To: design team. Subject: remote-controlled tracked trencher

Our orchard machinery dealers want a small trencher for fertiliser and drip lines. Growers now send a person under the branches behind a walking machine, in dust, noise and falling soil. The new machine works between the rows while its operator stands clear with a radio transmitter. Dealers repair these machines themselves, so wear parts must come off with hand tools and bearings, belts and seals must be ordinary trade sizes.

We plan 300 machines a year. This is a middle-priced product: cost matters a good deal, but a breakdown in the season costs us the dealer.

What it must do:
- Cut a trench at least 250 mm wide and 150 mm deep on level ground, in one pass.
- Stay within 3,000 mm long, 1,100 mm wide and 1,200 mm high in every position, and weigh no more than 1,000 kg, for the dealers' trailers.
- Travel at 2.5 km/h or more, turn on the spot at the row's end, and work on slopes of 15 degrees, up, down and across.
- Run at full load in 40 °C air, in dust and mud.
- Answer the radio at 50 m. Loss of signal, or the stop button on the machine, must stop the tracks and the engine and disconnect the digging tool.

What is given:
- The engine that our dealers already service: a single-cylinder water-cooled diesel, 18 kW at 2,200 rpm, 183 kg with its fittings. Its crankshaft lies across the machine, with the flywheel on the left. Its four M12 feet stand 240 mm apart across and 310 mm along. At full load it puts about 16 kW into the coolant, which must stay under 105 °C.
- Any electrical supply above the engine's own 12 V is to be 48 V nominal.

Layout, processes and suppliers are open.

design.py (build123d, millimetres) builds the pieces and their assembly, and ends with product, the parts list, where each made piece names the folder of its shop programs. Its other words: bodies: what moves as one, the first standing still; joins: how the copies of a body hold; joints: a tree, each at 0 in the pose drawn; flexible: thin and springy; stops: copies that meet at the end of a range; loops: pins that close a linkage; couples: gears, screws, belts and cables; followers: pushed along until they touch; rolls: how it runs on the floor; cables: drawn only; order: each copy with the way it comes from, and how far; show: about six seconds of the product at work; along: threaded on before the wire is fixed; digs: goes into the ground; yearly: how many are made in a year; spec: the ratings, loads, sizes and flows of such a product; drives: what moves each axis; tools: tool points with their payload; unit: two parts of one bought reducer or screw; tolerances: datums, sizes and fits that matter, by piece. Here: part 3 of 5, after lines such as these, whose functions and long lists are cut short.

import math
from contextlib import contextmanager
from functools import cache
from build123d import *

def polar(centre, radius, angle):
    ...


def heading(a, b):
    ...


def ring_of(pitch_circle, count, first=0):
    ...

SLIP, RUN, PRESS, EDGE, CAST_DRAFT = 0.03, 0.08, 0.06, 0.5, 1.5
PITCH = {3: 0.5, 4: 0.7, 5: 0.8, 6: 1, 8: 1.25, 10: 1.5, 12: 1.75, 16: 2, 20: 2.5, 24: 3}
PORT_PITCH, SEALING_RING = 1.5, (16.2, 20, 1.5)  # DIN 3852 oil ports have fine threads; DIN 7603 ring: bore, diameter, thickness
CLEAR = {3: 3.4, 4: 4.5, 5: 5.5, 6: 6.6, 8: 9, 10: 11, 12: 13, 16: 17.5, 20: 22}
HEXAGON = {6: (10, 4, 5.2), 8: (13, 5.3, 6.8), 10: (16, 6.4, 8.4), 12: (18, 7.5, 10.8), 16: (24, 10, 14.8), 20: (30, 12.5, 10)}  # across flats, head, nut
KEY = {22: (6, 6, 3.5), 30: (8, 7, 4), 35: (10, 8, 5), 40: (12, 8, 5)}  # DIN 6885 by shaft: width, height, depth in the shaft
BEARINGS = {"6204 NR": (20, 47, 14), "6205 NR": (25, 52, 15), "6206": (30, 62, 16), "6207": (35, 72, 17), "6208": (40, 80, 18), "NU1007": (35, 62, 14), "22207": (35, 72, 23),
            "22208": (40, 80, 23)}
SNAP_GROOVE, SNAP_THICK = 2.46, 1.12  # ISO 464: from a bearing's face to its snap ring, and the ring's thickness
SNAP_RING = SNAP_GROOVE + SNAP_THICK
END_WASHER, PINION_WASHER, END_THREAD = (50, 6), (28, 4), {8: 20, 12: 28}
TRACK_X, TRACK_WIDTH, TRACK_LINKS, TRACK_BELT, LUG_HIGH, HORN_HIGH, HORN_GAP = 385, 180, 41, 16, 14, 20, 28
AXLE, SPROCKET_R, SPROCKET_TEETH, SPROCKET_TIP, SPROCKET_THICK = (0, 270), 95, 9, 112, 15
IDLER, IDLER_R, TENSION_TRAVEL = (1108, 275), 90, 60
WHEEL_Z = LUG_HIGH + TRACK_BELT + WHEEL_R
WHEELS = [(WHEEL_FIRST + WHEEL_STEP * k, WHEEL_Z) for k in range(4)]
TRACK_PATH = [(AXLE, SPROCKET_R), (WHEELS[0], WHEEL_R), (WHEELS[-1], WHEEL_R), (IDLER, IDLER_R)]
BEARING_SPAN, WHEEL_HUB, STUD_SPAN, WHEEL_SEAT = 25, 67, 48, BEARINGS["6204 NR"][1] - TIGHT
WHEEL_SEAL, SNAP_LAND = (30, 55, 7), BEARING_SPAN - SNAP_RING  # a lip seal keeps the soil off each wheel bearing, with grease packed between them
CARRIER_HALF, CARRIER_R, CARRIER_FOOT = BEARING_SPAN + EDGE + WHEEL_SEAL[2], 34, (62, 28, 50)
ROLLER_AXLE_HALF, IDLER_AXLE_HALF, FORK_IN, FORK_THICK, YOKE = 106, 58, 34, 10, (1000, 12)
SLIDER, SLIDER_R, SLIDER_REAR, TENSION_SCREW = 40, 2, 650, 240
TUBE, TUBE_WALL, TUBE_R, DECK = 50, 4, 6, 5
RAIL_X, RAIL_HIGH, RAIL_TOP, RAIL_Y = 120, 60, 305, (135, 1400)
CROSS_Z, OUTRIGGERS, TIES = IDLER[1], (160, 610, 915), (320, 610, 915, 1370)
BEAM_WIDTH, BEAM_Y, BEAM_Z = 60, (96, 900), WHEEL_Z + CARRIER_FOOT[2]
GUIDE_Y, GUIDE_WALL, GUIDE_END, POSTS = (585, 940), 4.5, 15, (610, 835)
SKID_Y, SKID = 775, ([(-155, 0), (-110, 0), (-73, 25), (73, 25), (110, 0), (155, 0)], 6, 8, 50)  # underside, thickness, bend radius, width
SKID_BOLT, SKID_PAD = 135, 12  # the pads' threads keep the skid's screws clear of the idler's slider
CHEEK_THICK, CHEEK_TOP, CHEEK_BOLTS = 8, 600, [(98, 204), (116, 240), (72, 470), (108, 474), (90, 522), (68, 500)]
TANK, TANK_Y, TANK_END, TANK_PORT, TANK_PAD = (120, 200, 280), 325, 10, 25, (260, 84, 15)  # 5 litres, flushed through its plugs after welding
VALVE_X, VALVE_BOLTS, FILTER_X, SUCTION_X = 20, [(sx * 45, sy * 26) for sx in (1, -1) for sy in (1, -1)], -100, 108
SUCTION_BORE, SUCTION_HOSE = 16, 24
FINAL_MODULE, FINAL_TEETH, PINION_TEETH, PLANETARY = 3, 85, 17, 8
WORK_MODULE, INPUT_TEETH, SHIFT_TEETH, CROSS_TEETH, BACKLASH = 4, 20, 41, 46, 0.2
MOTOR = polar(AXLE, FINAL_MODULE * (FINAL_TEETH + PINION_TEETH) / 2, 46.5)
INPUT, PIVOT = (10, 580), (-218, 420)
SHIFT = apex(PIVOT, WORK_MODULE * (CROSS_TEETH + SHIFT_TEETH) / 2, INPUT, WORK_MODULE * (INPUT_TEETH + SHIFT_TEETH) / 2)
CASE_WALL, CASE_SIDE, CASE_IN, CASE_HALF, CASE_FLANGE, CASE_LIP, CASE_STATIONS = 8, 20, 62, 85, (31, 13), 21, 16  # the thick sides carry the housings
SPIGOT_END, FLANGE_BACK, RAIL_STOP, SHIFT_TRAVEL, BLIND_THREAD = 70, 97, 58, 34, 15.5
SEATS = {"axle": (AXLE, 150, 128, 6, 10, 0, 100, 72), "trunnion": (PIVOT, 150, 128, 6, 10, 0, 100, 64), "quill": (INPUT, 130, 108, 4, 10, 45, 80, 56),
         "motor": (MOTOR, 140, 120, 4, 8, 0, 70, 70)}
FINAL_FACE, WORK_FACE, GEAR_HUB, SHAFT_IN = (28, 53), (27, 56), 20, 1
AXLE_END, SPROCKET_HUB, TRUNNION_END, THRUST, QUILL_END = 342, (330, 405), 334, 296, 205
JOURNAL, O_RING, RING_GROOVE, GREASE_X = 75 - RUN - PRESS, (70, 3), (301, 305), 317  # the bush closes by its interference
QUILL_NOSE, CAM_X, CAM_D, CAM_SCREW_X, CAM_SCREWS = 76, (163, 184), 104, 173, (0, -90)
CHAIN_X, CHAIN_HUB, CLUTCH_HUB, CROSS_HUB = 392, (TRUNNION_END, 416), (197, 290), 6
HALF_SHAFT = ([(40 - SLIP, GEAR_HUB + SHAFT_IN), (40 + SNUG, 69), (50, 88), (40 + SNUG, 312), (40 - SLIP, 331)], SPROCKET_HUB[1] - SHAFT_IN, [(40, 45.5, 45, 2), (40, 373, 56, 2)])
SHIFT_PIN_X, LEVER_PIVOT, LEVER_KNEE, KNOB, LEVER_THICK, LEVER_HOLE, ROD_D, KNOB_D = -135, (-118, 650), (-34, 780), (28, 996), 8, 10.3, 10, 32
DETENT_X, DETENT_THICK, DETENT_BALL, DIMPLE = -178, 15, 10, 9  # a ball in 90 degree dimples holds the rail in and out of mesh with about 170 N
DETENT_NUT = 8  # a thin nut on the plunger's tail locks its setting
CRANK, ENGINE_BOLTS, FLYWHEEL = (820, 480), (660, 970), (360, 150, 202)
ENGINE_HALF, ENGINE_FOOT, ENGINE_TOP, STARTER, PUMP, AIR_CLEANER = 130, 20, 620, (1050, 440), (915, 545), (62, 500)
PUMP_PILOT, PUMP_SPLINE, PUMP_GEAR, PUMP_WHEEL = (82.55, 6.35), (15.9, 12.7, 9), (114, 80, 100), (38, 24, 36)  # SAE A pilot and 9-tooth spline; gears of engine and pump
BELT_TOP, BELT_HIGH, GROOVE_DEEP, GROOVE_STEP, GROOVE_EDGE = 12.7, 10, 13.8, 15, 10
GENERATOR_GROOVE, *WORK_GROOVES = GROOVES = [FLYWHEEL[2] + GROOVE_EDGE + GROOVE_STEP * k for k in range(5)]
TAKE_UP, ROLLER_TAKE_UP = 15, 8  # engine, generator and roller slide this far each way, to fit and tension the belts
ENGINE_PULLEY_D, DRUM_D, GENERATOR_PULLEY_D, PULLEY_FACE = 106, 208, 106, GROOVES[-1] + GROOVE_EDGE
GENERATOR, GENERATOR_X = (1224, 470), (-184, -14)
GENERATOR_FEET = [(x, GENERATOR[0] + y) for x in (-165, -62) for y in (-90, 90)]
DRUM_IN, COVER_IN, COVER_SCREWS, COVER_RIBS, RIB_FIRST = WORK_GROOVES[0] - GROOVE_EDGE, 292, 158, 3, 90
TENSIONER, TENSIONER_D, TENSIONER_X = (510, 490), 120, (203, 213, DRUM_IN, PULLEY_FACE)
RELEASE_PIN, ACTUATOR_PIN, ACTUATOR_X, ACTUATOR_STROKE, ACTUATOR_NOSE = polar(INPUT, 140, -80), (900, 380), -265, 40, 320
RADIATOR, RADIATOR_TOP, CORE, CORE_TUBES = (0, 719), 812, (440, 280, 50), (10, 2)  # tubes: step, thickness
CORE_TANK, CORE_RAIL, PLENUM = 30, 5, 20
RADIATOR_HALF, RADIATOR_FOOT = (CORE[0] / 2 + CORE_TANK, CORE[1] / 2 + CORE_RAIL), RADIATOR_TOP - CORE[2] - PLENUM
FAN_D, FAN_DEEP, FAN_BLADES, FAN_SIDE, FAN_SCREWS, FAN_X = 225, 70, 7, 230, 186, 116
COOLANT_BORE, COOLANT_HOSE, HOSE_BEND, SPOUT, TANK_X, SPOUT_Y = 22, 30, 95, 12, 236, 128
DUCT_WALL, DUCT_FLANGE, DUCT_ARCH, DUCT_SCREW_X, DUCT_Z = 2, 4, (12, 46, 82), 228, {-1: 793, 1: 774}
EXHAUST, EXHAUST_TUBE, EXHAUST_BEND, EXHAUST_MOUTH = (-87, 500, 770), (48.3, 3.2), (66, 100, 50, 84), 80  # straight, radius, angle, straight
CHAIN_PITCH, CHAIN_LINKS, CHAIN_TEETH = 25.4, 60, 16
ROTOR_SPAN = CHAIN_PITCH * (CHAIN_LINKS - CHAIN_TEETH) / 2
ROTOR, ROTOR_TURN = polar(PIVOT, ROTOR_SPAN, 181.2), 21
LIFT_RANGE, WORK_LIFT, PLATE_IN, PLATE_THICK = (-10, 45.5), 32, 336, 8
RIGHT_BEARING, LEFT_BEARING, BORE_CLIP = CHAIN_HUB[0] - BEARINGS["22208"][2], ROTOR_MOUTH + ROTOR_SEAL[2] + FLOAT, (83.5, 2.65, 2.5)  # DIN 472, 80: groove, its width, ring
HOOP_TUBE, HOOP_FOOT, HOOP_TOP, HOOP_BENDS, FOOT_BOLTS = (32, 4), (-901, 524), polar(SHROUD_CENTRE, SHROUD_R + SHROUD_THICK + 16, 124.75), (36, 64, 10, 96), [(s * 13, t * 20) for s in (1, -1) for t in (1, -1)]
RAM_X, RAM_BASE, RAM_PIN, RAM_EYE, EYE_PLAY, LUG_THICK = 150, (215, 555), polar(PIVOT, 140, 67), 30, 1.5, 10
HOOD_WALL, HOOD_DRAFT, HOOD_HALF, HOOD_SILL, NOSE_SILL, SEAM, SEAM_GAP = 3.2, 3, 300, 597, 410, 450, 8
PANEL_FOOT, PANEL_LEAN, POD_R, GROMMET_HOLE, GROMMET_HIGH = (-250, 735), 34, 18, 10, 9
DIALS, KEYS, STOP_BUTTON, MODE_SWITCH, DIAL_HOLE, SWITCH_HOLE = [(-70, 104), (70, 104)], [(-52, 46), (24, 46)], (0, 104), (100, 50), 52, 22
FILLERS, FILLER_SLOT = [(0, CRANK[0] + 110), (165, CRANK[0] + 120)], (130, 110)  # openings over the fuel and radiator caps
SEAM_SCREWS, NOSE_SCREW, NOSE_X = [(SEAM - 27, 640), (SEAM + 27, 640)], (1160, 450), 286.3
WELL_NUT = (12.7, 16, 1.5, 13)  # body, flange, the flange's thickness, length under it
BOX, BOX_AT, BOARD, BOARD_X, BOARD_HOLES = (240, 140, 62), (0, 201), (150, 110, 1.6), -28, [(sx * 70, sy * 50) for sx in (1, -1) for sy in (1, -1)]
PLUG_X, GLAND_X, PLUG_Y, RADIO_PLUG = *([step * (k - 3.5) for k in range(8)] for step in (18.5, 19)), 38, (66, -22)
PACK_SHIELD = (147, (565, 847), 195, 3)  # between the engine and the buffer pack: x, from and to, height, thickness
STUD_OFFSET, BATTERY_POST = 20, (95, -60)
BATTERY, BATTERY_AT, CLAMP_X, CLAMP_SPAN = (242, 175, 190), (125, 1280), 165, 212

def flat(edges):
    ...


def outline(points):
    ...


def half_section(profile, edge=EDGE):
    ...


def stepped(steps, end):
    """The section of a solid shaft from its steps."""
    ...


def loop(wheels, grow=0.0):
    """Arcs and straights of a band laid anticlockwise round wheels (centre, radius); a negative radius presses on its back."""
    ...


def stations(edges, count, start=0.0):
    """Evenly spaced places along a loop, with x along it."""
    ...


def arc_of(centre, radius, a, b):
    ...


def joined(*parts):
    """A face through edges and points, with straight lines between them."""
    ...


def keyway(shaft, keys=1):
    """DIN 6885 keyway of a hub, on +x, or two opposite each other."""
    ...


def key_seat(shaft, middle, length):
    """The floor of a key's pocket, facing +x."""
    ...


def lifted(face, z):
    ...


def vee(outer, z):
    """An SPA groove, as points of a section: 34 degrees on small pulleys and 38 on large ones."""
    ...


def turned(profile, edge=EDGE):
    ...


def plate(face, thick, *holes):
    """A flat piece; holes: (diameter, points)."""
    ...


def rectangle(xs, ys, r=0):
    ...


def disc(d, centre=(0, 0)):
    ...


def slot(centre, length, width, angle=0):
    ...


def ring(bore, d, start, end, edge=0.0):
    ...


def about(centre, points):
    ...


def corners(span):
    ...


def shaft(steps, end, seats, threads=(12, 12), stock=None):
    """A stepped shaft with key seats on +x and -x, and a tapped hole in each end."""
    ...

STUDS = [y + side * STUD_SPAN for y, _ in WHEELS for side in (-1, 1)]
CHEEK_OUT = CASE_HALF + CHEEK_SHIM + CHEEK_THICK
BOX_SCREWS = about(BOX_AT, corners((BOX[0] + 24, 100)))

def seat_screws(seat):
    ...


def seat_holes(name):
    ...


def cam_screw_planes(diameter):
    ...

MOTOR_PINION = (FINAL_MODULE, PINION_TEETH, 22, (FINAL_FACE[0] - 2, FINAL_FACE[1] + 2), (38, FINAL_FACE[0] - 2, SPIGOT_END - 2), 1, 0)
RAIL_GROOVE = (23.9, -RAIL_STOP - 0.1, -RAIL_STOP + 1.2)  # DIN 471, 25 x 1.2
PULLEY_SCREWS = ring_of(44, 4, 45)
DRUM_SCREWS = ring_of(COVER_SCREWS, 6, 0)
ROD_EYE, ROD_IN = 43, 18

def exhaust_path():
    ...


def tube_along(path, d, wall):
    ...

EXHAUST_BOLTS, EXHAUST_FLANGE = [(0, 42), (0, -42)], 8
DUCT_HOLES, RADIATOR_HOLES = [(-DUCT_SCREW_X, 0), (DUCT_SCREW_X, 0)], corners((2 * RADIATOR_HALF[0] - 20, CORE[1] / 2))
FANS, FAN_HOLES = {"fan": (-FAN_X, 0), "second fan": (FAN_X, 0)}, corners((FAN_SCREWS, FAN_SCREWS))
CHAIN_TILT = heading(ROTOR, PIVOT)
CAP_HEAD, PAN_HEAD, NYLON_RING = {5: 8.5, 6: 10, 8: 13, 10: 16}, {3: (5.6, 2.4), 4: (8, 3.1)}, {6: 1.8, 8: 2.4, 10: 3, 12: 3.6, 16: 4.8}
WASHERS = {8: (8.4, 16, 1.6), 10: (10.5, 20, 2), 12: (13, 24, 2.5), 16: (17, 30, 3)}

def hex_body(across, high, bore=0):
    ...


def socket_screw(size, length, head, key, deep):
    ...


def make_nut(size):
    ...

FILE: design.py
@cache
def make_lock_nut(size):
    across, _, high = HEXAGON[size]
    with BuildPart() as part:
        add(make_nut(size))
        revolve(half_section([(size, high), (0.94 * across, high), (0.8 * across, high + NYLON_RING[size]), (size, high + NYLON_RING[size])], 0), Axis.Z)
    return part.part


@cache
def make_washer(size):
    return ring(*WASHERS[size][:2], 0, WASHERS[size][2])


@cache
def make_wave_washer():
    return ring(10.5, 20, 0, 0.5)


@cache
def make_dowel(size, length):
    return turned(stepped([(size, 0)], length), size / 10)


def open_ring(bore, d, thick, mouth):
    with BuildPart() as part:
        add(ring(bore, d, 0, thick))
        Box(d, mouth, 3 * thick, align=(Align.MIN, Align.CENTER, Align.CENTER), mode=Mode.SUBTRACT)
    return part.part


@cache
def make_e_clip():
    return open_ring(8, 16, 1, 7)


@cache
def make_circlip():
    return open_ring(RAIL_GROOVE[0], 30, 1.2, 4)


@cache
def make_bore_clip():
    return open_ring(72, BORE_CLIP[0], BORE_CLIP[2], 14)


@cache
def make_key(shaft, length):
    with BuildPart() as part:
        extrude(key_seat(shaft, 0, length), KEY[shaft][1])
    return part.part


def raceway(kind):
    bore, outside, _ = BEARINGS[kind]
    return bore + 0.32 * (outside - bore)


@cache
def make_inner_ring(kind):
    return ring(BEARINGS[kind][0], raceway(kind), 0, BEARINGS[kind][2], 0.5)


@cache
def make_outer_ring(kind):
    """With its balls or rollers and seals; an NR bearing has a snap ring near its top face."""
    _, d, wide = BEARINGS[kind]
    snap = [(d, wide - SNAP_RING), (d + 5.7, wide - SNAP_RING), (d + 5.7, wide - SNAP_GROOVE), (d, wide - SNAP_GROOVE)] if "NR" in kind else []
    bore, land = raceway(kind) + 0.1, d - 0.2 * (d - BEARINGS[kind][0])
    return turned([(bore, 1), (land, 1), (land, 0), (d, 0), *snap, (d, wide), (land, wide), (land, wide - 1), (bore, wide - 1)], 0.3)


@cache
def make_shaft_seal(bore, d, wide):
    return turned([(bore, wide - 2.5), (bore + 6, wide - 2.5), (bore + 6, wide - 1.5), (d - 5, wide - 1.5), (d - 5, 0), (d, 0), (d, wide), (bore, wide)], 0)


@cache
def make_bore_cap():
    return turned([(0, 6), (56, 6), (56, 0), (62, 0), (62, 8), (0, 8)], 0)


@cache
def make_tube_plug():
    d, wall = HOOP_TUBE
    return turned([(0, 3), (d, 3, 2), (d, 0), (d - 2 * wall + 0.04, 0), (d - 2 * wall + 0.04, -11), (d - 2 * wall - 2, -12), (18, -12), (18, 0), (0, 0)], 0)


@cache
def make_oil_plug():
    return socket_screw(16, 12, [(22, 0), (22, 4)], 8, 6)


@cache
def make_breather():
    return turned([(6, -12), (16, -12), (16, 0), (22, 0), (22, 6), (18, 6), (18, 16, 3), (0, 16), (0, 10), (6, 10)], 0)

@cache
def make_grease_nipple():
    return turned([(2, -5.5), (6, -5.5), (6, 0.1), (8, 0.1), (8, 3), (4.5, 5), (4.5, 6.5), (6.5, 8), (4.5, 10.5), (2, 10.5)], 0)


@cache
def make_o_ring():
    with BuildPart() as part:
        Torus(sum(O_RING) / 2, O_RING[1] / 2)
    return part.part


@cache
def make_sealing_ring():
    return ring(*SEALING_RING[:2], 0, SEALING_RING[2])


@cache
def make_detent_body():
    return turned([(DETENT_BALL + RUN, 0), (16, 0), (16, 24), (0, 24), (0, 16), (DETENT_BALL + RUN, 16)])


@cache
def make_detent_nut():
    return hex_body(HEXAGON[16][0], DETENT_NUT, 16)


@cache
def make_detent_ball():
    with BuildPart() as part:
        Sphere(DETENT_BALL / 2)
    return part.part


def clip_eye(bore):
    return 12 + bore / 2, 2 + bore / 2


@cache
def make_cable_clip(bore):
    with BuildPart() as part:
        extrude(rectangle((-7, clip_eye(bore)[0]), (-6, 6)), 2)
        extrude(Plane.XZ * disc(bore + 3.9, clip_eye(bore)), 6, both=True)
        extrude(Plane.XZ * disc(bore, clip_eye(bore)), 6, both=True, mode=Mode.SUBTRACT)
        Hole(CLEAR[5] / 2)
    return part.part


@cache
def make_exhaust_wrap():
    """Keeps the pipe's heat from the hood."""
    rise, bend, _ = exhaust_path()
    path = [rise.trim(0.2, 1), bend.trim(0, 0.65)]
    with BuildPart() as part:
        sweep(tube_along(path, EXHAUST_TUBE[0] + 6, 3), Wire(path))
    return part.part


@cache
def make_silencer_wrap():
    """Keeps the silencer's heat from the hood and the air cleaner."""
    return ring(110, 128, 614, EXHAUST[2], 2)


@cache
def make_dipstick():
    with BuildPart() as part:
        revolve(half_section([(0, -156), (4, -156), (4, -14), (16, -14), (16, 0), (24, 0), (24, 10), (9, 12), (9, 142), (0, 142)], 0), Axis.Z)
        with Locations(Location((0, 0, 157), (0, 90, 0))):
            Torus(16, 4)
    return part.part


@cache
def make_gland():
    with BuildPart() as part:
        revolve(half_section([(6, -8), (12, -8), (12, 5.5), (16.7, 5.5), (16.7, 16), (12, 22), (6, 22)], 0), Axis.Z)
        add(hex_body(15, 3.5, 6))
    return part.part


@cache
def make_grommet():
    """Its steel sleeve, which the screw clamps, is drawn as one with the rubber."""
    return turned([(6, 0), (20, 0), (20, 4), (GROMMET_HOLE, 4), (GROMMET_HOLE, 4 + HOOD_WALL), (12, 4 + HOOD_WALL), (12, GROMMET_HIGH), (6, GROMMET_HIGH)], 0)


@cache
def make_well_nut():
    """Drawn as tightened, with its rubber bulged behind the hood's wall."""
    body, flange, thick, long = WELL_NUT
    return turned([(6, -long), (body, -long), (body, -8), (body + 3, -5.5), (body, -HOOD_WALL), (body, 0), (flange, 0), (flange, thick), (6, thick)], 0)


@cache
def make_ball_knob():
    with BuildPart() as part:
        Sphere(KNOB_D / 2)
        with Locations((0, 0, -10)):
            Cylinder(ROD_D / 2, 20, mode=Mode.SUBTRACT)
    return part.part


@cache
def make_rod_eye():
    with BuildPart() as part:
        Cylinder(14, 16)
        extrude(Plane.YZ.offset(8) * disc(15), ROD_EYE - 8)
        extrude(Plane.YZ.offset(ROD_EYE) * disc(10), -ROD_IN - 4, mode=Mode.SUBTRACT)
        Hole(5)
    return part.part


# ---------------------------------------------------------------- tracks, belts and chain

def prism(edges, half):
    return Solid.extrude(lifted(flat(edges), -half), (0, 0, 2 * half))


@cache
def make_track():
    """Rubber track 180 x 72 x 41: a sprocket hole and two staggered lugs to each link, and horns between the holes."""
    links = stations(loop(TRACK_PATH, TRACK_BELT / 2), 2 * TRACK_LINKS)
    half = [(9, 88), (11, 38), (21, 30), (21, 18)]
    lugs = [Solid.extrude(Plane.XZ * outline([(x, hand * z) for x, z in half + [(-x, z) for x, z in half[::-1]]]), (0, -30, 0)) for hand in (1, -1)]
    horns = [Solid.extrude(lifted(outline([(-14, 0), (14, 0), (6, TRACK_BELT / 2 + HORN_HIGH), (-6, TRACK_BELT / 2 + HORN_HIGH)]), hand * HORN_GAP / 2), (0, 0, hand * 12))
             for hand in (1, -1)]
    with BuildPart() as part:
        add(prism(loop(TRACK_PATH, TRACK_BELT), TRACK_WIDTH / 2))
        add([place * lugs[k % 2] for k, place in enumerate(links)])
        add(prism(loop(TRACK_PATH, TRACK_BELT + LUG_HIGH), TRACK_WIDTH), mode=Mode.INTERSECT)
        add(prism(loop(TRACK_PATH), TRACK_WIDTH), mode=Mode.SUBTRACT)
        add([place * horn for place in links[1::2] for horn in horns])
        with Locations(*links[::2]):
            Box(38, 2 * TRACK_BELT, SPROCKET_THICK + 4, mode=Mode.SUBTRACT)
    return part.part


def vee_belt(wheels):
    path = loop(wheels)
    inner = BELT_TOP / 2 - BELT_HIGH * math.tan(math.radians(19))
    across = Plane(path[1] @ 0, x_dir=(0, 0, 1), z_dir=-(path[1] % 0))
    with BuildPart() as part:
        sweep(across * outline([(-BELT_TOP / 2, 0), (BELT_TOP / 2, 0), (inner, BELT_HIGH), (-inner, BELT_HIGH)]), Wire(path[1:] + path[:1]))
    return part.part


@cache
def make_work_belt():
    return vee_belt([(INPUT, DRUM_D / 2), (TENSIONER, -TENSIONER_D / 2), (CRANK, ENGINE_PULLEY_D / 2)])


@cache
def make_generator_belt():
    return vee_belt([(CRANK, ENGINE_PULLEY_D / 2), (GENERATOR, GENERATOR_PULLEY_D / 2)])


CHAIN_R, CHAIN_ROLLER, CHAIN_PLATE = CHAIN_PITCH / 2 / math.sin(math.pi / CHAIN_TEETH), 15.88, 10.5
CHAIN_PIN = (8.28, 68)  # the case leaves 5.4 more on each side, for the connecting link
STRAND_STEP, STRAND_INSIDE, TOOTH_WIDE = 31.88, 17, 15.8
STRANDS = (-STRAND_STEP / 2, STRAND_STEP / 2)


@cache
def make_chain():
    """ISO 606 16B-2, with its plates as three bands."""
    wheels = [((0, 0), CHAIN_R), ((-ROTOR_SPAN, 0), CHAIN_R)]
    rollers = [p for centre, first in (((0, 0), -90), ((-ROTOR_SPAN, 0), 90)) for p in about(centre, ring_of(2 * CHAIN_R, CHAIN_TEETH, first)[: CHAIN_TEETH // 2 + 1])]
    rollers += [(-CHAIN_PITCH * k, side * CHAIN_R) for k in range(1, (CHAIN_LINKS - CHAIN_TEETH) // 2) for side in (1, -1)]
    with BuildPart() as part:
        add(prism(loop(wheels, CHAIN_PLATE), STRAND_STEP))
        add(prism(loop(wheels, -CHAIN_PLATE), STRAND_STEP), mode=Mode.SUBTRACT)
        with Locations(*[(0, 0, z) for z in STRANDS]):
            add(prism(loop(wheels, CHAIN_PLATE + 0.5), STRAND_INSIDE / 2), mode=Mode.SUBTRACT)
        with Locations(*rollers):
            Cylinder(CHAIN_ROLLER / 2, STRAND_STEP + STRAND_INSIDE)
            Cylinder(CHAIN_PIN[0] / 2, CHAIN_PIN[1])
    return part.part


@cache
def make_chain_sprocket():
    with BuildPart() as part:
        add([ring(35, 2 * CHAIN_R + 6, CHAIN_X + z - TOOTH_WIDE / 2, CHAIN_X + z + TOOTH_WIDE / 2) for z in STRANDS])
        with Locations(*[(*p, CHAIN_X) for p in ring_of(2 * CHAIN_R, CHAIN_TEETH, CHAIN_TILT - 90 - ROTOR_TURN)]):
            Hole(CHAIN_ROLLER / 2 + 0.1)
        add(ring(35, 52, *CHAIN_HUB, EDGE))
        add(ring(35, 80, CHAIN_X - 32, CHAIN_HUB[1], EDGE))
        extrude(keyway(35, 2), CHAIN_HUB[1], mode=Mode.SUBTRACT)
    return part.part


# ---------------------------------------------------------------- engine, motors and clutch

def block(xs, ys, zs, r=0):
    with BuildPart() as part:
        extrude(lifted(rectangle(xs, ys), zs[0]), zs[1] - zs[0])
        if r:
            fillet(part.edges(), r)
    return part.part


def thread(size, start, end, male=False, pitch=None):
    return {"male": male, "d": size, "pitch": pitch or PITCH[size], "from": list(start), "to": list(end)}


def unit_threads(size, points, z, depth):
    return [thread(size, (*p, z), (*p, z - depth)) for p in points]


def bored(threads):
    """The room of a unit's tapped holes."""
    return [Solid.make_cylinder(t["d"] / 2, math.dist(t["from"], t["to"]), Plane(t["from"], z_dir=Vector(t["to"]) - Vector(t["from"]))) for t in threads]


ENGINE_FEET = [(hand * RAIL_X, y) for hand in (1, -1) for y in ENGINE_BOLTS]
PUMP_SCREWS = about(PUMP, [(0, -53), (0, 53)])
ENGINE_THREADS = [thread(10, (ENGINE_HALF, *p), (ENGINE_HALF - 22, *p)) for p in PUMP_SCREWS]
SILENCER_THREADS = unit_threads(8, about(EXHAUST, EXHAUST_BOLTS), EXHAUST[2], 16)
DUCT_SEATS = [(way, RADIATOR[1] + way * RADIATOR_HALF[1], z) for way, z in DUCT_Z.items()]
RADIATOR_THREADS = (unit_threads(6, about(RADIATOR, RADIATOR_HOLES), RADIATOR_FOOT, -16)
                    + [thread(6, (x, y, z), (x, y - way * 16, z)) for way, y, z in DUCT_SEATS for x, _ in DUCT_HOLES])
ENGINE_SPOUTS = {way: (TANK_X - HOSE_BEND, RADIATOR[1] + way * SPOUT_Y, RADIATOR_FOOT - SPOUT - HOSE_BEND) for way in (-1, 1)}  # from the thermostat, to the coolant pump
BARREL = 85
FLYWHEEL_THREADS = unit_threads(8, PULLEY_SCREWS, FLYWHEEL[2], 20)
SIDE = Plane.YZ


@cache
def make_engine_block():
    """A horizontal single: crankcase, barrel, head and rocker cover, with the head to the rear, on slotted feet."""
    (y, z), sole = CRANK, RAIL_TOP + ENGINE_FOOT
    with BuildPart() as part:
        extrude(SIDE * outline([(y - 180, sole + 45, 20), (y + 190, sole + 45, 50), (y + 190, ENGINE_TOP, 30), (y - 180, ENGINE_TOP, 20)]), ENGINE_HALF, both=True)
        add(block((-88, 88), (y - 175, y + 165), (RAIL_TOP + 8, sole + 60)))
        add([block((-145, 145), (bolt - 35, bolt + 35), (RAIL_TOP, sole)) for bolt in ENGINE_BOLTS])
        for foot in ENGINE_FEET:
            extrude(lifted(slot(foot, CLEAR[12] + 2 * TAKE_UP, CLEAR[12], 90), RAIL_TOP), ENGINE_FOOT, mode=Mode.SUBTRACT)
        add(block((-BARREL, BARREL), (y - 290, y - 160), (z - BARREL, z + BARREL), 16))
        add(block((-95, 95), (y - 370, y - 280), (z - 90, z + 90), 10))
        add(block((-70, 70), (y - 415, y - 350), (z - 60, z + 70), 18))
        for (tip, along, high), x in zip(ENGINE_SPOUTS.values(), (48, 100)):
            add(block((x - 18, x + 18), (along - 12, along + 12), (z, high + 16), 4))
            extrude(SIDE.offset(x) * disc(COOLANT_BORE, (along, high)), tip - x)
        extrude(SIDE.offset(-ENGINE_HALF) * disc(170, CRANK), -16)
        extrude(SIDE.offset(PUMP_GEAR[2]) * disc(50 + RUN, CRANK), -260, mode=Mode.SUBTRACT)
        for centre in (CRANK, PUMP):
            extrude(SIDE.offset(PUMP_GEAR[1] - EDGE) * disc(PUMP_GEAR[0] + 4, centre), PUMP_GEAR[2] - PUMP_GEAR[1] + 2 * EDGE, mode=Mode.SUBTRACT)
        extrude(SIDE.offset(ENGINE_HALF) * disc(30 + RUN, PUMP), PUMP_GEAR[2] - ENGINE_HALF, mode=Mode.SUBTRACT)
        extrude(SIDE.offset(ENGINE_HALF) * disc(PUMP_PILOT[0] + SLIP, PUMP), -PUMP_PILOT[1] - EDGE, mode=Mode.SUBTRACT)
        add(bored(ENGINE_THREADS), mode=Mode.SUBTRACT)
    return part.part


@cache
def make_engine_flywheel():
    """With the crankshaft, and the gear on its far end that turns the pump."""
    d, near, far = FLYWHEEL
    wheel, inner, outer = PUMP_GEAR
    with BuildPart() as part:
        revolve(half_section([(0, -outer), (wheel, -outer), (wheel, -inner), (50, -inner), (50, near), (d, near, 4), (d, far, 4), (d - 90, far), (d - 100, far - 6, 3), (120, far - 6, 3),
                              (110, far), (20 - SLIP, far), (20 - SLIP, far + 12), (0, far + 12)]), Axis.Z)
        add(bored(FLYWHEEL_THREADS), mode=Mode.SUBTRACT)
    return part.part


def pump_spline(play=0.0):
    tip, root, teeth = PUMP_SPLINE
    return outline([polar((0, 0), (d + play) / 2, (k + share) * 360 / teeth) for k in range(teeth) for d, share in ((root, -0.35), (tip, -0.15), (tip, 0.15), (root, 0.35))])


@cache
def make_pump_drive():
    wheel, inner, outer = PUMP_GEAR
    with BuildPart() as part:
        revolve(half_section([(0, inner), (wheel, inner), (wheel, outer), (30, outer), (30, ENGINE_HALF - 8), (0, ENGINE_HALF - 8)]), Axis.Z)
        extrude(lifted(pump_spline(RUN), outer - 3), ENGINE_HALF, mode=Mode.SUBTRACT)
    return part.part


@cache
def make_fuel_tank():
    return block((-135, 135), (CRANK[0] + 55, CRANK[0] + 285), (ENGINE_TOP, 780), 36) + Pos(*FILLERS[0]) * ring(0, 64, 770, 800, 3)


@cache
def make_radiator():
    """A two-pass core between side tanks, on two ribbed stands; both spouts and the filler are on the right tank. The louvred fins between the tubes are not drawn."""
    (half, end), y, (step, tube), (cap_x, cap_y) = RADIATOR_HALF, RADIATOR[1], CORE_TUBES, FILLERS[1]
    side, neck = [(half, RADIATOR_FOOT), (half, RADIATOR_TOP - CORE_TANK, 10), (CORE[0] / 2, RADIATOR_TOP)], (RADIATOR_FOOT + 2, RADIATOR_FOOT + 20)
    with BuildPart() as part:
        extrude(Plane.XZ.offset(-y) * outline(side + [(-p[0], *p[1:]) for p in side[::-1]]), end, both=True)
        extrude(Pos(*RADIATOR, RADIATOR_FOOT + PLENUM) * rectangle(*[(-size / 2, size / 2) for size in CORE[:2]]), PLENUM, dir=(0, 0, -1), taper=15, mode=Mode.SUBTRACT)
        with Locations((*RADIATOR, RADIATOR_TOP - CORE[2] / 2)), GridLocations(0, step, 1, CORE[1] // step):
            Box(CORE[0], step - tube, CORE[2], mode=Mode.SUBTRACT)
        for way, wide, sole in ((-1, BARREL - 20, CRANK[1] + BARREL), (1, ENGINE_HALF - 10, ENGINE_TOP)):
            add(block((-wide, wide), sorted((y + way * end, y + way * (end - 4))), (sole, RADIATOR_FOOT)))
            add(block((-4, 4), sorted((y + way * end, y + way * (end - 26))), (sole, RADIATOR_FOOT - DUCT_FLANGE - 1)))
        add(block((TANK_X - 9, TANK_X + 9), (y + end - 4, cap_y + 9), neck, 4))
        add(block((cap_x, TANK_X), (cap_y - 9, cap_y + 9), neck, 4))
        with Locations(FILLERS[1]):
            add(turned([(0, RADIATOR_FOOT), (44, RADIATOR_FOOT), (44, RADIATOR_TOP + 10), (52, RADIATOR_TOP + 10), (52, RADIATOR_TOP + 20), (0, RADIATOR_TOP + 20)]))
        for _, along, _ in ENGINE_SPOUTS.values():
            extrude(lifted(disc(COOLANT_BORE, (TANK_X, along)), RADIATOR_FOOT), -SPOUT)
        add(bored(RADIATOR_THREADS), mode=Mode.SUBTRACT)
    return part.part


FAN_PLATE, FAN_HUB = 6, 80


@cache
def make_fan_frame():
    """Foot plate, barrel, and a finger guard that carries the motor."""
    with BuildPart() as part:
        extrude(rectangle(*[(-FAN_SIDE / 2, FAN_SIDE / 2)] * 2, 16), FAN_PLATE)
        extrude(disc(FAN_D), FAN_DEEP)
        Hole(FAN_D / 2 - 4)
        with Locations(*FAN_HOLES):
            Hole(CLEAR[5] / 2)
        with Locations((0, 0, FAN_DEEP - 2)), PolarLocations(0, 2, 0, 180):
            Box(FAN_D - 4, 8, 4)
        add([ring(d, d + 6, FAN_DEEP - 3, FAN_DEEP) for d in range(FAN_HUB + 16, FAN_D - 16, 20)])
        add(turned([(0, 20), (12, 20), (12, FAN_DEEP - 20), (FAN_HUB, FAN_DEEP - 20), (FAN_HUB, FAN_DEEP), (0, FAN_DEEP)], 0))
    return part.part


@cache
def make_fan_impeller():
    with BuildPart() as part:
        revolve(half_section([(0, 8), (FAN_HUB, 8, 4), (FAN_HUB, FAN_DEEP - 21), (12 + RUN, FAN_DEEP - 21), (12 + RUN, 19.9), (0, 19.9)], 0), Axis.Z)
        with Locations((0, 0, 29)), PolarLocations(FAN_D / 4 + 10, FAN_BLADES), Locations(Rot(40, 0, 0)):
            Box(FAN_D / 2 - 36, 44, 2.5)
    return part.part


@cache
def make_silencer():
    x, y, top = EXHAUST
    with BuildPart() as part:
        with Locations((x, y)):
            add(turned([(0, CRANK[1] + 90), (44, CRANK[1] + 90), (44, 600), (110, 606, 8), (110, top), (42, top), (42, top - 40), (0, top - 40)]))
        add(bored(SILENCER_THREADS), mode=Mode.SUBTRACT)
    return part.part


@cache
def make_air_cleaner():
    return turned([(0, 0), (44, 0), (44, 40), (120, 46, 10), (120, 130), (128, 132), (128, 144), (116, 146), (116, 200, 14), (0, 206)])


@cache
def make_starter():
    with BuildPart() as part:
        extrude(SIDE.offset(-140) * disc(80, STARTER), 170)
        extrude(SIDE.offset(-120) * disc(44, polar(STARTER, 58, 60)), 90)
    return part.part


@cache
def make_gear_pump():
    """SAE A two-bolt flange and pilot."""
    with BuildPart() as part:
        extrude(flat(loop([((0, -53), 12), ((0, 0), 47), ((0, 53), 12), ((0, 0), 47)])), 12)
        extrude(rectangle((-42, 42), (-40, 40), 14), 92)
        extrude(disc(PUMP_PILOT[0]), -PUMP_PILOT[1])
        extrude(disc(PUMP_SPLINE[0] + RUN), 50, both=True, mode=Mode.SUBTRACT)
        add(ring(0, PUMP_WHEEL[0] + RUN, PUMP_WHEEL[1] - RUN, PUMP_WHEEL[2] + RUN), mode=Mode.SUBTRACT)
        with Locations((0, -53), (0, 53)):
            Hole(CLEAR[10] / 2)
    return part.part


@cache
def make_pump_shaft():
    with BuildPart() as part:
        extrude(pump_spline(), PUMP_GEAR[2] - 2 - ENGINE_HALF)
        extrude(lifted(disc(PUMP_SPLINE[0]), 49.9), -56)
        add(ring(0, *PUMP_WHEEL))
    return part.part


@cache
def make_generator():
    (xs, ys), (y, z) = zip(*GENERATOR_FEET), GENERATOR
    with BuildPart() as part:
        extrude(SIDE.offset(GENERATOR_X[0]) * disc(160, GENERATOR), GENERATOR_X[1] - GENERATOR_X[0])
        fillet(part.edges().filter_by(GeomType.CIRCLE), 14)
        add(block((min(xs) - 13, max(xs) + 13), (min(ys) - 13, max(ys) + 13), (RAIL_TOP + DECK, RAIL_TOP + DECK + 8)))
        add(block((min(xs), max(xs)), (y - 50, y + 50), (RAIL_TOP + DECK, z)))
        add(block((-130, -60), (y - 35, y + 35), (z, z + 108), 5))
        extrude(SIDE.offset(GENERATOR_X[0]) * disc(20 + RUN, GENERATOR), 42, mode=Mode.SUBTRACT)
        with Locations(*GENERATOR_FEET):
            Hole(CLEAR[8] / 2)
    return part.part


@cache
def make_generator_pulley():
    z, half = GENERATOR_GROOVE, GROOVE_EDGE
    return turned([(0, -GENERATOR_X[0] - 40), (20, -GENERATOR_X[0] - 40), (20, z - half), (GENERATOR_PULLEY_D, z - half), *vee(GENERATOR_PULLEY_D, z), (GENERATOR_PULLEY_D, z + half),
                   (28, z + half), (28, z + 18), (0, z + 18)])


MOTOR_END, MOTOR_SHAFT = 285, (MOTOR_PINION[3][0] + SHAFT_IN, MOTOR_PINION[4][2])
MOTOR_KEY = (22, sum(MOTOR_SHAFT) / 2, 36, 1)
MOTOR_THREADS = unit_threads(8, [(0, 0)], MOTOR_SHAFT[0], -END_THREAD[8])


@cache
def make_gearmotor():
    with BuildPart() as part:
        revolve(half_section([(30 + RUN, SPIGOT_END + 0.5), (70 - SLIP, SPIGOT_END + 0.5), (70 - SLIP, CASE_HALF), (140, CASE_HALF), (140, FLANGE_BACK), (100, FLANGE_BACK), (100, 150),
                              (104, 152), (104, 245), (0, 245), (0, 112), (30 + RUN, 112)]), Axis.Z)
        extrude(lifted(rectangle((-40, 40), (-40, 40), 10), 245), MOTOR_END - 245)
        with Locations(*seat_holes("motor")):
            Hole(CLEAR[8] / 2)
    return part.part


@cache
def make_gearmotor_shaft():
    return shaft([(22 - SLIP, MOTOR_SHAFT[0]), (30, MOTOR_SHAFT[1])], 110, [MOTOR_KEY], (8, 0))


BASKET, HUB_PLATES = DRUM_IN - 10, 100
BASKET_THREADS = unit_threads(8, DRUM_SCREWS, DRUM_IN, DRUM_IN - BASKET)


@cache
def make_clutch_hub():
    """The driven half of a walking tractor's pulley clutch, with its lined plates."""
    with BuildPart() as part:
        revolve(half_section([(30, CLUTCH_HUB[0]), (40, CLUTCH_HUB[0]), (40, DRUM_IN + 10), (HUB_PLATES, DRUM_IN + 10), (HUB_PLATES, CLUTCH_HUB[1] - 10), (52, CLUTCH_HUB[1] - 10),
                              (52, CLUTCH_HUB[1]), (30, CLUTCH_HUB[1])]), Axis.Z)
        extrude(keyway(30), COVER_IN, mode=Mode.SUBTRACT)
    return part.part


@cache
def make_clutch_pack():
    """The driving half: basket, pressure plates and springs. It runs on the hub, and grips the hub's plates until it is released."""
    with BuildPart() as part:
        revolve(half_section([(40 + RUN, BASKET), (176, BASKET), (176, DRUM_IN), (138 - RUN, DRUM_IN), (138 - RUN, COVER_IN), (52 + RUN, COVER_IN), (52 + RUN, CLUTCH_HUB[1] - 10),
                              (HUB_PLATES + RUN, CLUTCH_HUB[1] - 10), (HUB_PLATES + RUN, DRUM_IN + 10), (40 + RUN, DRUM_IN + 10)]), Axis.Z)
        add(bored(BASKET_THREADS), mode=Mode.SUBTRACT)
    return part.part


@cache
def make_clutch_cam():
    """The fixed half of the ball ramp, which passes the release's torque and thrust to the quill."""
    with BuildPart() as part:
        add(ring(QUILL_NOSE + SLIP, CAM_D, *CAM_X, EDGE))
        with Locations(*cam_screw_planes(CAM_D)):
            CounterBoreHole(CLEAR[8] / 2, 8, 2, 20)
    return part.part


@cache
def make_clutch_release():
    """The turning half of the ball ramp and its thrust bearing, with an arm that is cranked out under the belts."""
    reach, eye, arm = math.dist(INPUT, RELEASE_PIN), -ACTUATOR_X - 8, CAM_X[1] + 6
    with BuildPart() as part:
        add(ring(QUILL_NOSE + RUN, CAM_D, CAM_X[1] + RUN, BASKET - RUN, EDGE))
        extrude(lifted(rectangle((44, reach - 12), (-12, 12)), arm), 10)
        extrude(lifted(rectangle((reach - 20, reach - 12), (-12, 12)), arm), eye - arm)
        extrude(lifted(joined((reach - 20, -12), arc_of((reach, 0), 12, -90, 90), (reach - 20, 12)), eye - 8), 8)
        with Locations((reach, 0, eye)):
            Hole(5)
    return part.part


@cache
def make_actuator():
    with BuildPart() as part:
        Cylinder(13, 16)
        add(block((0, 30), (-10, 10), (-8, 8)))
        add(block((26, 70), (-56, 20), (-20, 20), 4))
        add(block((60, ACTUATOR_NOSE - 70), (-19, 19), (-19, 19), 4))
        extrude(SIDE.offset(60) * disc(34, (-37, 0)), 100)
        extrude(SIDE.offset(ACTUATOR_NOSE - 180) * disc(20 + RUN), 120, mode=Mode.SUBTRACT)
        Hole(5)
    return part.part


@cache
def make_actuator_rod():
    with BuildPart() as part:
        extrude(SIDE.offset(ACTUATOR_NOSE) * disc(20), -180)
        extrude(SIDE.offset(ACTUATOR_NOSE) * disc(10), -ROD_IN - 4, mode=Mode.SUBTRACT)
    return part.part


# ---------------------------------------------------------------- hydraulics

RAM_LENGTH = [math.dist(RAM_BASE, polar(PIVOT, math.dist(PIVOT, RAM_PIN), heading(PIVOT, RAM_PIN) + a)) for a in (LIFT_RANGE[0], 0, LIFT_RANGE[1])]
RAM_ROOM, PISTON = 60, 40
RAM_GLAND = RAM_ROOM + PISTON + RAM_LENGTH[2] - RAM_LENGTH[0]
RAM_PORTS = (RAM_ROOM + 5, RAM_GLAND - 5)


def ram_eye():
    return ring(25, 50, -RAM_EYE / 2, RAM_EYE / 2, EDGE)


@cache
def make_ram_barrel():
    with BuildPart() as part:
        add(ram_eye())
        add(block((18, 40), (-15, 15), (-12, 12)))
        extrude(SIDE.offset(36) * disc(60), RAM_GLAND + 6)
        for x in RAM_PORTS:
            extrude(disc(22, (x, 0)), 44)
        extrude(SIDE.offset(RAM_ROOM) * disc(50), RAM_GLAND - RAM_ROOM, mode=Mode.SUBTRACT)
        extrude(SIDE.offset(RAM_ROOM) * disc(28 + RUN), RAM_GLAND, mode=Mode.SUBTRACT)
    return part.part


@cache
def make_ram_rod():
    """Drawn from its eye back to the piston."""
    back = RAM_ROOM - RAM_LENGTH[0]
    with BuildPart() as part:
        add(ram_eye())
        extrude(SIDE.offset(back) * disc(28), -back - 19)
        extrude(SIDE.offset(back) * disc(50 - RUN), PISTON)
    return part.part


@cache
def make_lift_valve():
    with BuildPart() as part:
        add(block((-56, 56), (-36, 36), (0, 34), 2))
        add(block((-30, 30), (-23, 23), (30, 76), 3))
        extrude(SIDE * disc(36, (0, 55)), 74, both=True)
        with Locations(*VALVE_BOLTS):
            Hole(CLEAR[8] / 2)
    return part.part


FILTER_PORT = (-34, 40)


@cache
def make_return_filter():
    """Its cap is the filler, and its drop tube ends under the oil."""
    with BuildPart() as part:
        revolve(half_section([(14, -160), (18, -160), (18, -14), (24, -14), (24, 0), (56, 0), (56, 78), (44, 78), (44, 95, 4), (0, 95), (0, 20), (14, 20)]), Axis.Z)
        extrude(SIDE * disc(19, (0, FILTER_PORT[1])), FILTER_PORT[0])
    return part.part


@cache
def make_suction_elbow():
    with BuildPart() as part:
        revolve(half_section([(0, -190), (20, -190), (20, -14), (24, -14), (24, 0), (30, 0), (30, 34), (0, 34)]), Axis.Z)
        extrude(Plane.XZ * disc(SUCTION_HOSE, (0, 20)), -36)
        extrude(Plane.XZ * disc(SUCTION_BORE, (0, 20)), -36, mode=Mode.SUBTRACT)
        extrude(Plane.XY.offset(30) * disc(SUCTION_BORE), -220, mode=Mode.SUBTRACT)
    return part.part


# ---------------------------------------------------------------- electrics

FOOT_THICK = 3.5


@cache
def make_deck_unit(size, span):
    """A cased unit on a foot plate, with two terminal studs; the rubber boots over them are not drawn."""
    x, y = (max(a / 2, b / 2 + 9) for a, b in zip(size, span))
    with BuildPart() as part:
        extrude(rectangle((-x, x), (-y, y), 4), FOOT_THICK)
        add(block((-size[0] / 2, size[0] / 2), (-size[1] / 2, size[1] / 2), (0, size[2]), 2))
        with Locations((-STUD_OFFSET, 0, size[2]), (STUD_OFFSET, 0, size[2])):
            Cylinder(6, 20)
        with Locations(*corners(span)):
            Hole(CLEAR[5] / 2)
    return part.part


@cache
def make_battery():
    x, y, high = BATTERY[0] / 2, BATTERY[1] / 2, BATTERY[2]
    with BuildPart() as part:
        add(block((-x, x), (-y, y), (0, high), 4))
        with Locations(*[(side * BATTERY_POST[0], BATTERY_POST[1], high) for side in (1, -1)]):
            Cylinder(9, 32)
    return part.part


BOX_POSTS, BOX_WALL, BOARD_Z, RECEIVER_X, AERIAL_Z = corners((BOX[0] - 18, BOX[1] - 18)), 3, 12, 78, 46
GLANDS = [(BOARD_X + x, BOX[1] / 2, 28) for x in GLAND_X]
RECEIVER_SCREWS = about((RECEIVER_X, 0), [(0, -50), (0, 50)])
BOX_THREADS = (unit_threads(4, BOX_POSTS, BOX[2], 12) + unit_threads(3, about((BOARD_X, 0), BOARD_HOLES) + RECEIVER_SCREWS, BOARD_Z, 8)
               + [thread(12, (x, y, z), (x, y - BOX_WALL, z), pitch=1.5) for x, y, z in GLANDS] + [thread(6, (BOX[0] / 2, 0, AERIAL_Z), (BOX[0] / 2 - BOX_WALL, 0, AERIAL_Z))])


@cache
def make_control_box():
    x, y = BOX[0] / 2, BOX[1] / 2
    with BuildPart() as part:
        extrude(rectangle((-x - 22, x + 22), (-60, 60), 6), FOOT_THICK)
        extrude(rectangle((-x, x), (-y, y), 8), BOX[2])
        extrude(lifted(rectangle((BOX_WALL - x, x - BOX_WALL), (BOX_WALL - y, y - BOX_WALL), 5), BOX_WALL), BOX[2], mode=Mode.SUBTRACT)
        for point in BOX_POSTS:
            extrude(disc(13, point), BOX[2])
        for point in about((BOARD_X, 0), BOARD_HOLES) + RECEIVER_SCREWS:
            extrude(disc(7, point), BOARD_Z)
        add(bored(BOX_THREADS), mode=Mode.SUBTRACT)
        with Locations(*[(px - BOX_AT[0], py - BOX_AT[1]) for px, py in BOX_SCREWS]):
            Hole(CLEAR[5] / 2)
    return part.part


@cache
def make_box_lid():
    return plate(rectangle((-BOX[0] / 2, BOX[0] / 2), (-BOX[1] / 2, BOX[1] / 2), 8), 4, (CLEAR[4], BOX_POSTS))


@cache
def make_receiver():
    with BuildPart() as part:
        extrude(rectangle((-8, 8), (-56, 56), 4), 1.6)
        add(block((-24, 24), (-43, 43), (0, 24), 2))
        with Locations((0, -50), (0, 50)):
            Hole(CLEAR[3] / 2)
    return part.part


@cache
def make_aerial():
    with BuildPart() as part:
        revolve(half_section([(0, -BOX_WALL), (6, -BOX_WALL), (6, 0), (11, 0), (11, 20), (0, 20)], 0), Axis.Z)
        extrude(Plane.XZ * disc(9, (0, 14)), -110)
    return part.part


def panel_part(hole, behind, front):
    """An instrument as a turned solid: its threaded body behind the panel, and what stands in front."""
    return turned([(0, -behind), (hole - 0.4, -behind), (hole - 0.4, 0), *front], 0)


@cache
def make_dial():
    return panel_part(DIAL_HOLE, 48, [(59, 0), (59, 6, 2), (51, 8), (49, 4), (0, 4)])


@cache
def make_key_switch():
    with BuildPart() as part:
        add(panel_part(SWITCH_HOLE, 40, [(30, 0), (28, 7), (20, 9), (0, 9)]))
        extrude(SIDE * rectangle((-11, 11), (8, 30), 6), 2.5, both=True)
    return part.part


@cache
def make_stop_button():
    return panel_part(SWITCH_HOLE, 44, [(29, 0), (29, 6), (18, 6), (18, 13), (36, 13), (36, 21, 4), (0, 24)])


@cache
def make_mode_switch():
    with BuildPart() as part:
        add(panel_part(SWITCH_HOLE, 36, [(0, 0)]))
        extrude(rectangle((-21, 21), (-21, 21), 5), 9)
        extrude(rectangle((-5, 5), (-15, 15), 4), 18)
    return part.part


@cache
def make_panel_nut(hole):
    return ring(hole - 0.4, hole + 9, 0, 6, EDGE)


# ---------------------------------------------------------------- layout, in the order of assembly

AT, BODIES, JOINS, STEPS = {}, {"frame": []}, [], [[]]
UP, DOWN, FRONT, REAR, RIGHT, LEFT = (0, 0, 1), (0, 0, -1), (0, 1, 0), (0, -1, 0), (1, 0, 0), (-1, 0, 0)
SIDES, ORIGIN = {-1: "left", 1: "right"}, (0, 0)
LOCKED, PATCHED = ", thread lock", ", nylon patch lock"  # screws through plastics have a patch, as liquid thread lock cracks ABS


def at(x, point=ORIGIN, hand=1, turn=0):
    """A place in side view: z points across the machine toward hand, x is turned up from forward."""
    return Plane((x, *point), x_dir=(0, *polar(ORIGIN, 1, turn)), z_dir=(hand, 0, 0)).location


def ahead(x, y, z, way=1):
    return Plane((x, y, z), x_dir=(1, 0, 0), z_dir=(0, way, 0)).location


def under(x, y, z):
    return Plane((x, y, z), x_dir=(1, 0, 0), z_dir=DOWN).location


def sloping(angle):
    return (0, *polar(ORIGIN, 1, angle))


def meshing(a, teeth_a, turn_a, b, teeth_b):
    """The turn of gear b that meshes with gear a."""
    line = heading(a, b)
    return line + 180 + 180 / teeth_b - (turn_a - line) * teeth_a / teeth_b


def copies(piece, places, body="frame"):
    first = len(AT.setdefault(piece, [])) + 1
    AT[piece] += places
    names = [f"{piece}-{first + k}" for k in range(len(places))]
    BODIES.setdefault(body, []).extend(names)
    return names


def fit(names, way, travel, **words):
    STEPS[-1].append({"put": names, **({"from": [round(v, 6) for v in way], "travel": travel} if STEPS[-1] and way else {}), **words})


def join(kind, name, *others):
    JOINS.extend([name, other, kind] for other in others)


def put(piece, *places, body="frame", way=None, travel=60, weld=(), press=(), **words):
    """Adds copies in one step; they come along their own z unless a way is given. Returns the first."""
    names = copies(piece, list(places), body)
    fit(names, None if words else way or Plane(places[0]).z_dir, travel, **words)
    for name in names:
        join("weld", name, *weld)
        join("press", name, *press)
    return names[0]

@contextmanager
def group(name, way=None, travel=0, **words):
    """What is put inside is built on the bench, and then goes in as one."""
    STEPS.append([])
    yield
    steps = STEPS.pop()
    STEPS[-1].append({"group": name, "steps": steps})
    STEPS[-1].append({"put": ["@" + name], **({"from": list(way), "travel": travel} if way and len(STEPS[-1]) > 1 else {}), **words})


def bearing(kind, place, inner, outer, way=None, travel=60):
    """inner and outer: the copy that each ring is pressed to (none if it floats), and its body."""
    rings = [copies(f"Bearing {kind} {name}", [place], body)[0] for name, body in (("inner", inner[1]), ("outer", outer[1]))]
    fit(rings, way or Plane(place).z_dir, travel)
    for name, (seat, _) in zip(rings, (inner, outer)):
        if seat:
            join("press", name, seat)


def coming(piece):
    """The name that the next copy of a piece will get."""
    return f"{piece}-{len(AT.get(piece, [])) + 1}"


def keyed(place, seat, body):
    size, middle, length, keys = seat
    for side in (place * Rot(0, 0, 180 * k) for k in range(keys)):
        put(f"Key {KEY[size][0]}x{length}", side * Pos(0, 0, middle), body=body, way=Plane(side).x_dir, travel=12)


def plugged(piece, place, body="frame", travel=60):
    put("Sealing ring", place, body=body, travel=travel)
    put(piece, place * Pos(0, 0, SEALING_RING[2]), body=body, travel=travel)


def end_plate(place, body="frame", size=12, travel=40):
    put("End washer" if size == 12 else "Pinion washer", place, body=body, travel=travel)
    put("Bolt M12x30" + LOCKED if size == 12 else "Cap screw M8x20" + LOCKED, place * Pos(0, 0, (END_WASHER if size == 12 else PINION_WASHER)[1]), body=body, travel=travel)


def seat_screws_on(name, hand):
    put(f"Cap screw M{SEATS[name][4]}x25" + LOCKED, *[at(hand * FLANGE_BACK, p, hand) for p in seat_screws(SEATS[name])], travel=300)


def case_screws(name, hand, grip, points):
    for point in points:
        put("Washer M10", at(hand * (CASE_HALF + grip), point, hand))
        put(name, at(hand * (CASE_HALF + grip + WASHERS[10][2]), point, hand))


def weld_frame():
    deck_top = RAIL_TOP + DECK
    left_rail = put("Frame rail", ahead(-RAIL_X, RAIL_Y[0], CROSS_Z))
    ties = [put("Frame tie", at(TUBE / 2 - RAIL_X, (y, CROSS_Z)), weld=[left_rail]) for y in TIES]
    rails = {-1: left_rail, 1: put("Frame rail", ahead(RAIL_X, RAIL_Y[0], CROSS_Z), way=RIGHT, weld=ties)}
    arms, guides = {}, {}
    for hand in SIDES:
        x = hand * TRACK_X
        put("Rail sleeve", *[Pos(hand * RAIL_X, y, RAIL_TOP - RAIL_HIGH) for y in ENGINE_BOLTS], travel=80, weld=[rails[hand]])
        put("Rail end", ahead(hand * RAIL_X, RAIL_Y[1], CROSS_Z), weld=[rails[hand]])
        arms[hand] = [put("Outrigger", at(hand * (RAIL_X + TUBE / 2), (y, CROSS_Z), hand), weld=[rails[hand]]) for y in OUTRIGGERS]
        post = put("Rear post", Pos(x, OUTRIGGERS[0], BEAM_Z + TUBE), way=(hand, 0, 0), weld=arms[hand][:1])
        put("Tube cap", Pos(x, OUTRIGGERS[0], CROSS_Z + TUBE / 2), weld=[post])
        guides[hand] = put("Idler guide", ahead(x, GUIDE_Y[0], CROSS_Z), way=(hand, 0, 0), weld=arms[hand][1:])
        put("Guide end", ahead(x, GUIDE_Y[0], CROSS_Z, -1), way=UP, weld=[guides[hand]])
        put("Skid pad", *[Pos(x, SKID_Y + side * SKID_BOLT, CROSS_Z + TUBE / 2) for side in SIDES], weld=[guides[hand]])
        posts = [put("Guide post", Pos(x, y, BEAM_Z + TUBE), way=DOWN, weld=[guides[hand]]) for y in POSTS]
        beam = put("Track beam", ahead(x, BEAM_Y[0], BEAM_Z + TUBE / 2), way=DOWN, weld=[post, *posts])
        put("Beam sleeve", *[Pos(x, y, BEAM_Z) for y in STUDS], way=DOWN, weld=[beam])
    side_deck = put("Side deck", Pos(0, 0, RAIL_TOP - DECK), weld=arms[1])
    put("Pack shield", at(PACK_SHIELD[0], (0, RAIL_TOP)), way=UP, weld=[side_deck])
    deck = put("Front deck", Pos(0, 0, RAIL_TOP), weld=rails.values())
    put("Battery tray", Pos(*BATTERY_AT, deck_top), weld=[deck])
    with group("oil tank", UP, 100):
        shell = put("Tank shell", at(0, (TANK_Y, RAIL_TOP + TANK[1] / 2)))
        for hand in SIDES:
            put("Tank end", at(hand * TANK[2] / 2, (TANK_Y, RAIL_TOP + TANK[1] / 2), hand), weld=[shell])
        put("Tank pad", Pos(0, TANK_Y, RAIL_TOP + TANK[1]), weld=[shell])
    join("weld", shell, *rails.values())
    cheeks = [put("Cheek plate", at(hand * (CHEEK_OUT - CHEEK_THICK / 2) - CHEEK_THICK / 2), way=REAR, travel=200, weld=[rails[hand]]) for hand in SIDES]
    put("Anchor pin", at(0, RAM_BASE), travel=300, weld=cheeks)
    put("Shelf", Pos(0, 0, CHEEK_TOP), weld=cheeks)
    put("Tensioner bracket", at(-TENSIONER_X[1]), way=UP, travel=400, weld=arms[-1][1:2])
    for hand in SIDES:
        put("Seam post", Pos(0, SEAM, RAIL_TOP) * Rot(0, 0, 90 - 90 * hand), travel=400, weld=[rails[hand]])
        put("Nose post", Pos(0, NOSE_SCREW[0], deck_top) * Rot(0, 0, 90 - 90 * hand), travel=400, weld=[deck])
    put("Actuator lug", at(ACTUATOR_X + 8), way=UP, travel=400, weld=arms[-1][2:])


def wheel_bearings(x, centre, inner, outer):
    for side in SIDES:
        bearing("6204 NR", at(x + side * (BEARING_SPAN - BEARINGS["6204 NR"][2]), centre, side), inner, outer, travel=110)
        put("Seal 30x55x7", at(x + side * (CARRIER_HALF - WHEEL_SEAL[2]), centre, side), body=outer[1], travel=110, press=[outer[0]])


def fit_bogie(hand, number):
    x, centre, body = hand * TRACK_X, WHEELS[number], f"{SIDES[hand]} wheel {number + 1}"
    studs = [(x, centre[0] + side * STUD_SPAN) for side in (-1, 1)]
    with group(body, DOWN, 120):
        carrier = put("Roller carrier", at(x, centre))
        axle = put("Roller axle", at(x, centre), body=body, travel=150)
        wheel_bearings(x, centre, (axle, body), (carrier, "frame"))
        for side in SIDES:
            put("Road wheel", at(x + side * BEARING_SPAN, centre, side), body=body, travel=90)
            put("Axle nut" + LOCKED, at(x + side * (BEARING_SPAN + WHEEL_HUB), centre, side), body=body)
        put("Stud M10x85", *[Pos(*p, WHEEL_Z + CARRIER_FOOT[1] + 85) for p in studs], travel=70)
    put("Lock nut M10", *[Pos(*p, BEAM_Z + TUBE) for p in studs], travel=20)


def fit_idler(hand):
    x, side_name = hand * TRACK_X, SIDES[hand]
    slider_body, wheel_body = f"{side_name} slider", f"{side_name} idler"
    with group(slider_body, FRONT, 320):
        slider = put("Idler slider", ahead(x, SLIDER_REAR, CROSS_Z), body=slider_body)
        yoke = put("Idler yoke", ahead(x, YOKE[0], CROSS_Z), body=slider_body, weld=[slider])
        for side in SIDES:
            put("Idler fork", at(x + side * FORK_IN, IDLER, side), body=slider_body, weld=[yoke])
        with group(wheel_body, FRONT, 140):
            wheel = put("Idler wheel", at(x, IDLER), body=wheel_body)
            axle = put("Idler axle", at(x, IDLER), body=slider_body, travel=100)
            wheel_bearings(x, IDLER, (axle, slider_body), (wheel, wheel_body))
            for side in SIDES:
                put("Idler spacer", at(x + side * BEARING_SPAN, IDLER, side), body=slider_body)
        for side in SIDES:
            put("Axle nut" + LOCKED, at(x + side * (FORK_IN + FORK_THICK), IDLER, side), body=slider_body)
    with group(f"{side_name} adjuster", REAR, 90):
        put("Tension screw", ahead(x, SLIDER_REAR - TENSION_SCREW, CROSS_Z, -1), body=f"{side_name} adjuster")
        put("Nut M16", ahead(x, GUIDE_Y[0] - GUIDE_END, CROSS_Z, -1), way=FRONT, travel=100)
    skid = Pos(x, SKID_Y, CROSS_Z + TUBE / 2 + SKID_PAD)
    put("Track skid", skid * Rot(0, 0, 90))
    put("Cap screw M8x16" + LOCKED, *[skid * Pos(0, side * SKID_BOLT, SKID[1]) for side in SIDES])


SPROCKET_TURN = 90
MOTOR_TURN = meshing(AXLE, FINAL_TEETH, SPROCKET_TURN, MOTOR, PINION_TEETH)
SHIFT_TURN = meshing(PIVOT, CROSS_TEETH, ROTOR_TURN, SHIFT, SHIFT_TEETH)
INPUT_TURN = meshing(SHIFT, SHIFT_TEETH, SHIFT_TURN, INPUT, INPUT_TEETH)


def fit_final_drive(hand):
    out, inward, side_name = (hand, 0, 0), (-hand, 0, 0), SIDES[hand]
    body, shaft_place = f"{side_name} sprocket", at(0, AXLE, hand, SPROCKET_TURN)
    with group(f"{side_name} axle", out, 100):
        housing, half_shaft = put("Axle housing", at(0, AXLE, hand)), coming("Half shaft")
        bearing("6208", at(hand * SPIGOT_END, AXLE, hand), (half_shaft, body), (housing, "frame"), inward)
        put("Half shaft", shaft_place, body=body, travel=340)
        bearing("6208", at(hand * HALF_SHAFT[0][3][1], AXLE, hand), (half_shaft, body), (housing, "frame"), travel=110)
        put("Seal 55x80x8", at(hand * (SPROCKET_HUB[0] + 2), AXLE, hand), travel=90, press=[housing])
        for seat in HALF_SHAFT[2]:
            keyed(shaft_place, seat, body)
    seat_screws_on("axle", hand)
    put("Final gear", shaft_place, body=body, way=inward, travel=100)
    end_plate(at(hand * GEAR_HUB, AXLE, -hand), body)
    body, shaft_place = f"{side_name} motor", at(0, MOTOR, hand, MOTOR_TURN)
    with group(body, out, 400):
        fit(copies("Gearmotor", [at(0, MOTOR, hand)]) + copies("Gearmotor shaft", [shaft_place], body), None, 0)
        keyed(shaft_place, MOTOR_KEY, body)
        put("Motor pinion", shaft_place, body=body, way=inward)
        end_plate(at(hand * MOTOR_PINION[3][0], MOTOR, -hand), body, 8)
    seat_screws_on("motor", hand)
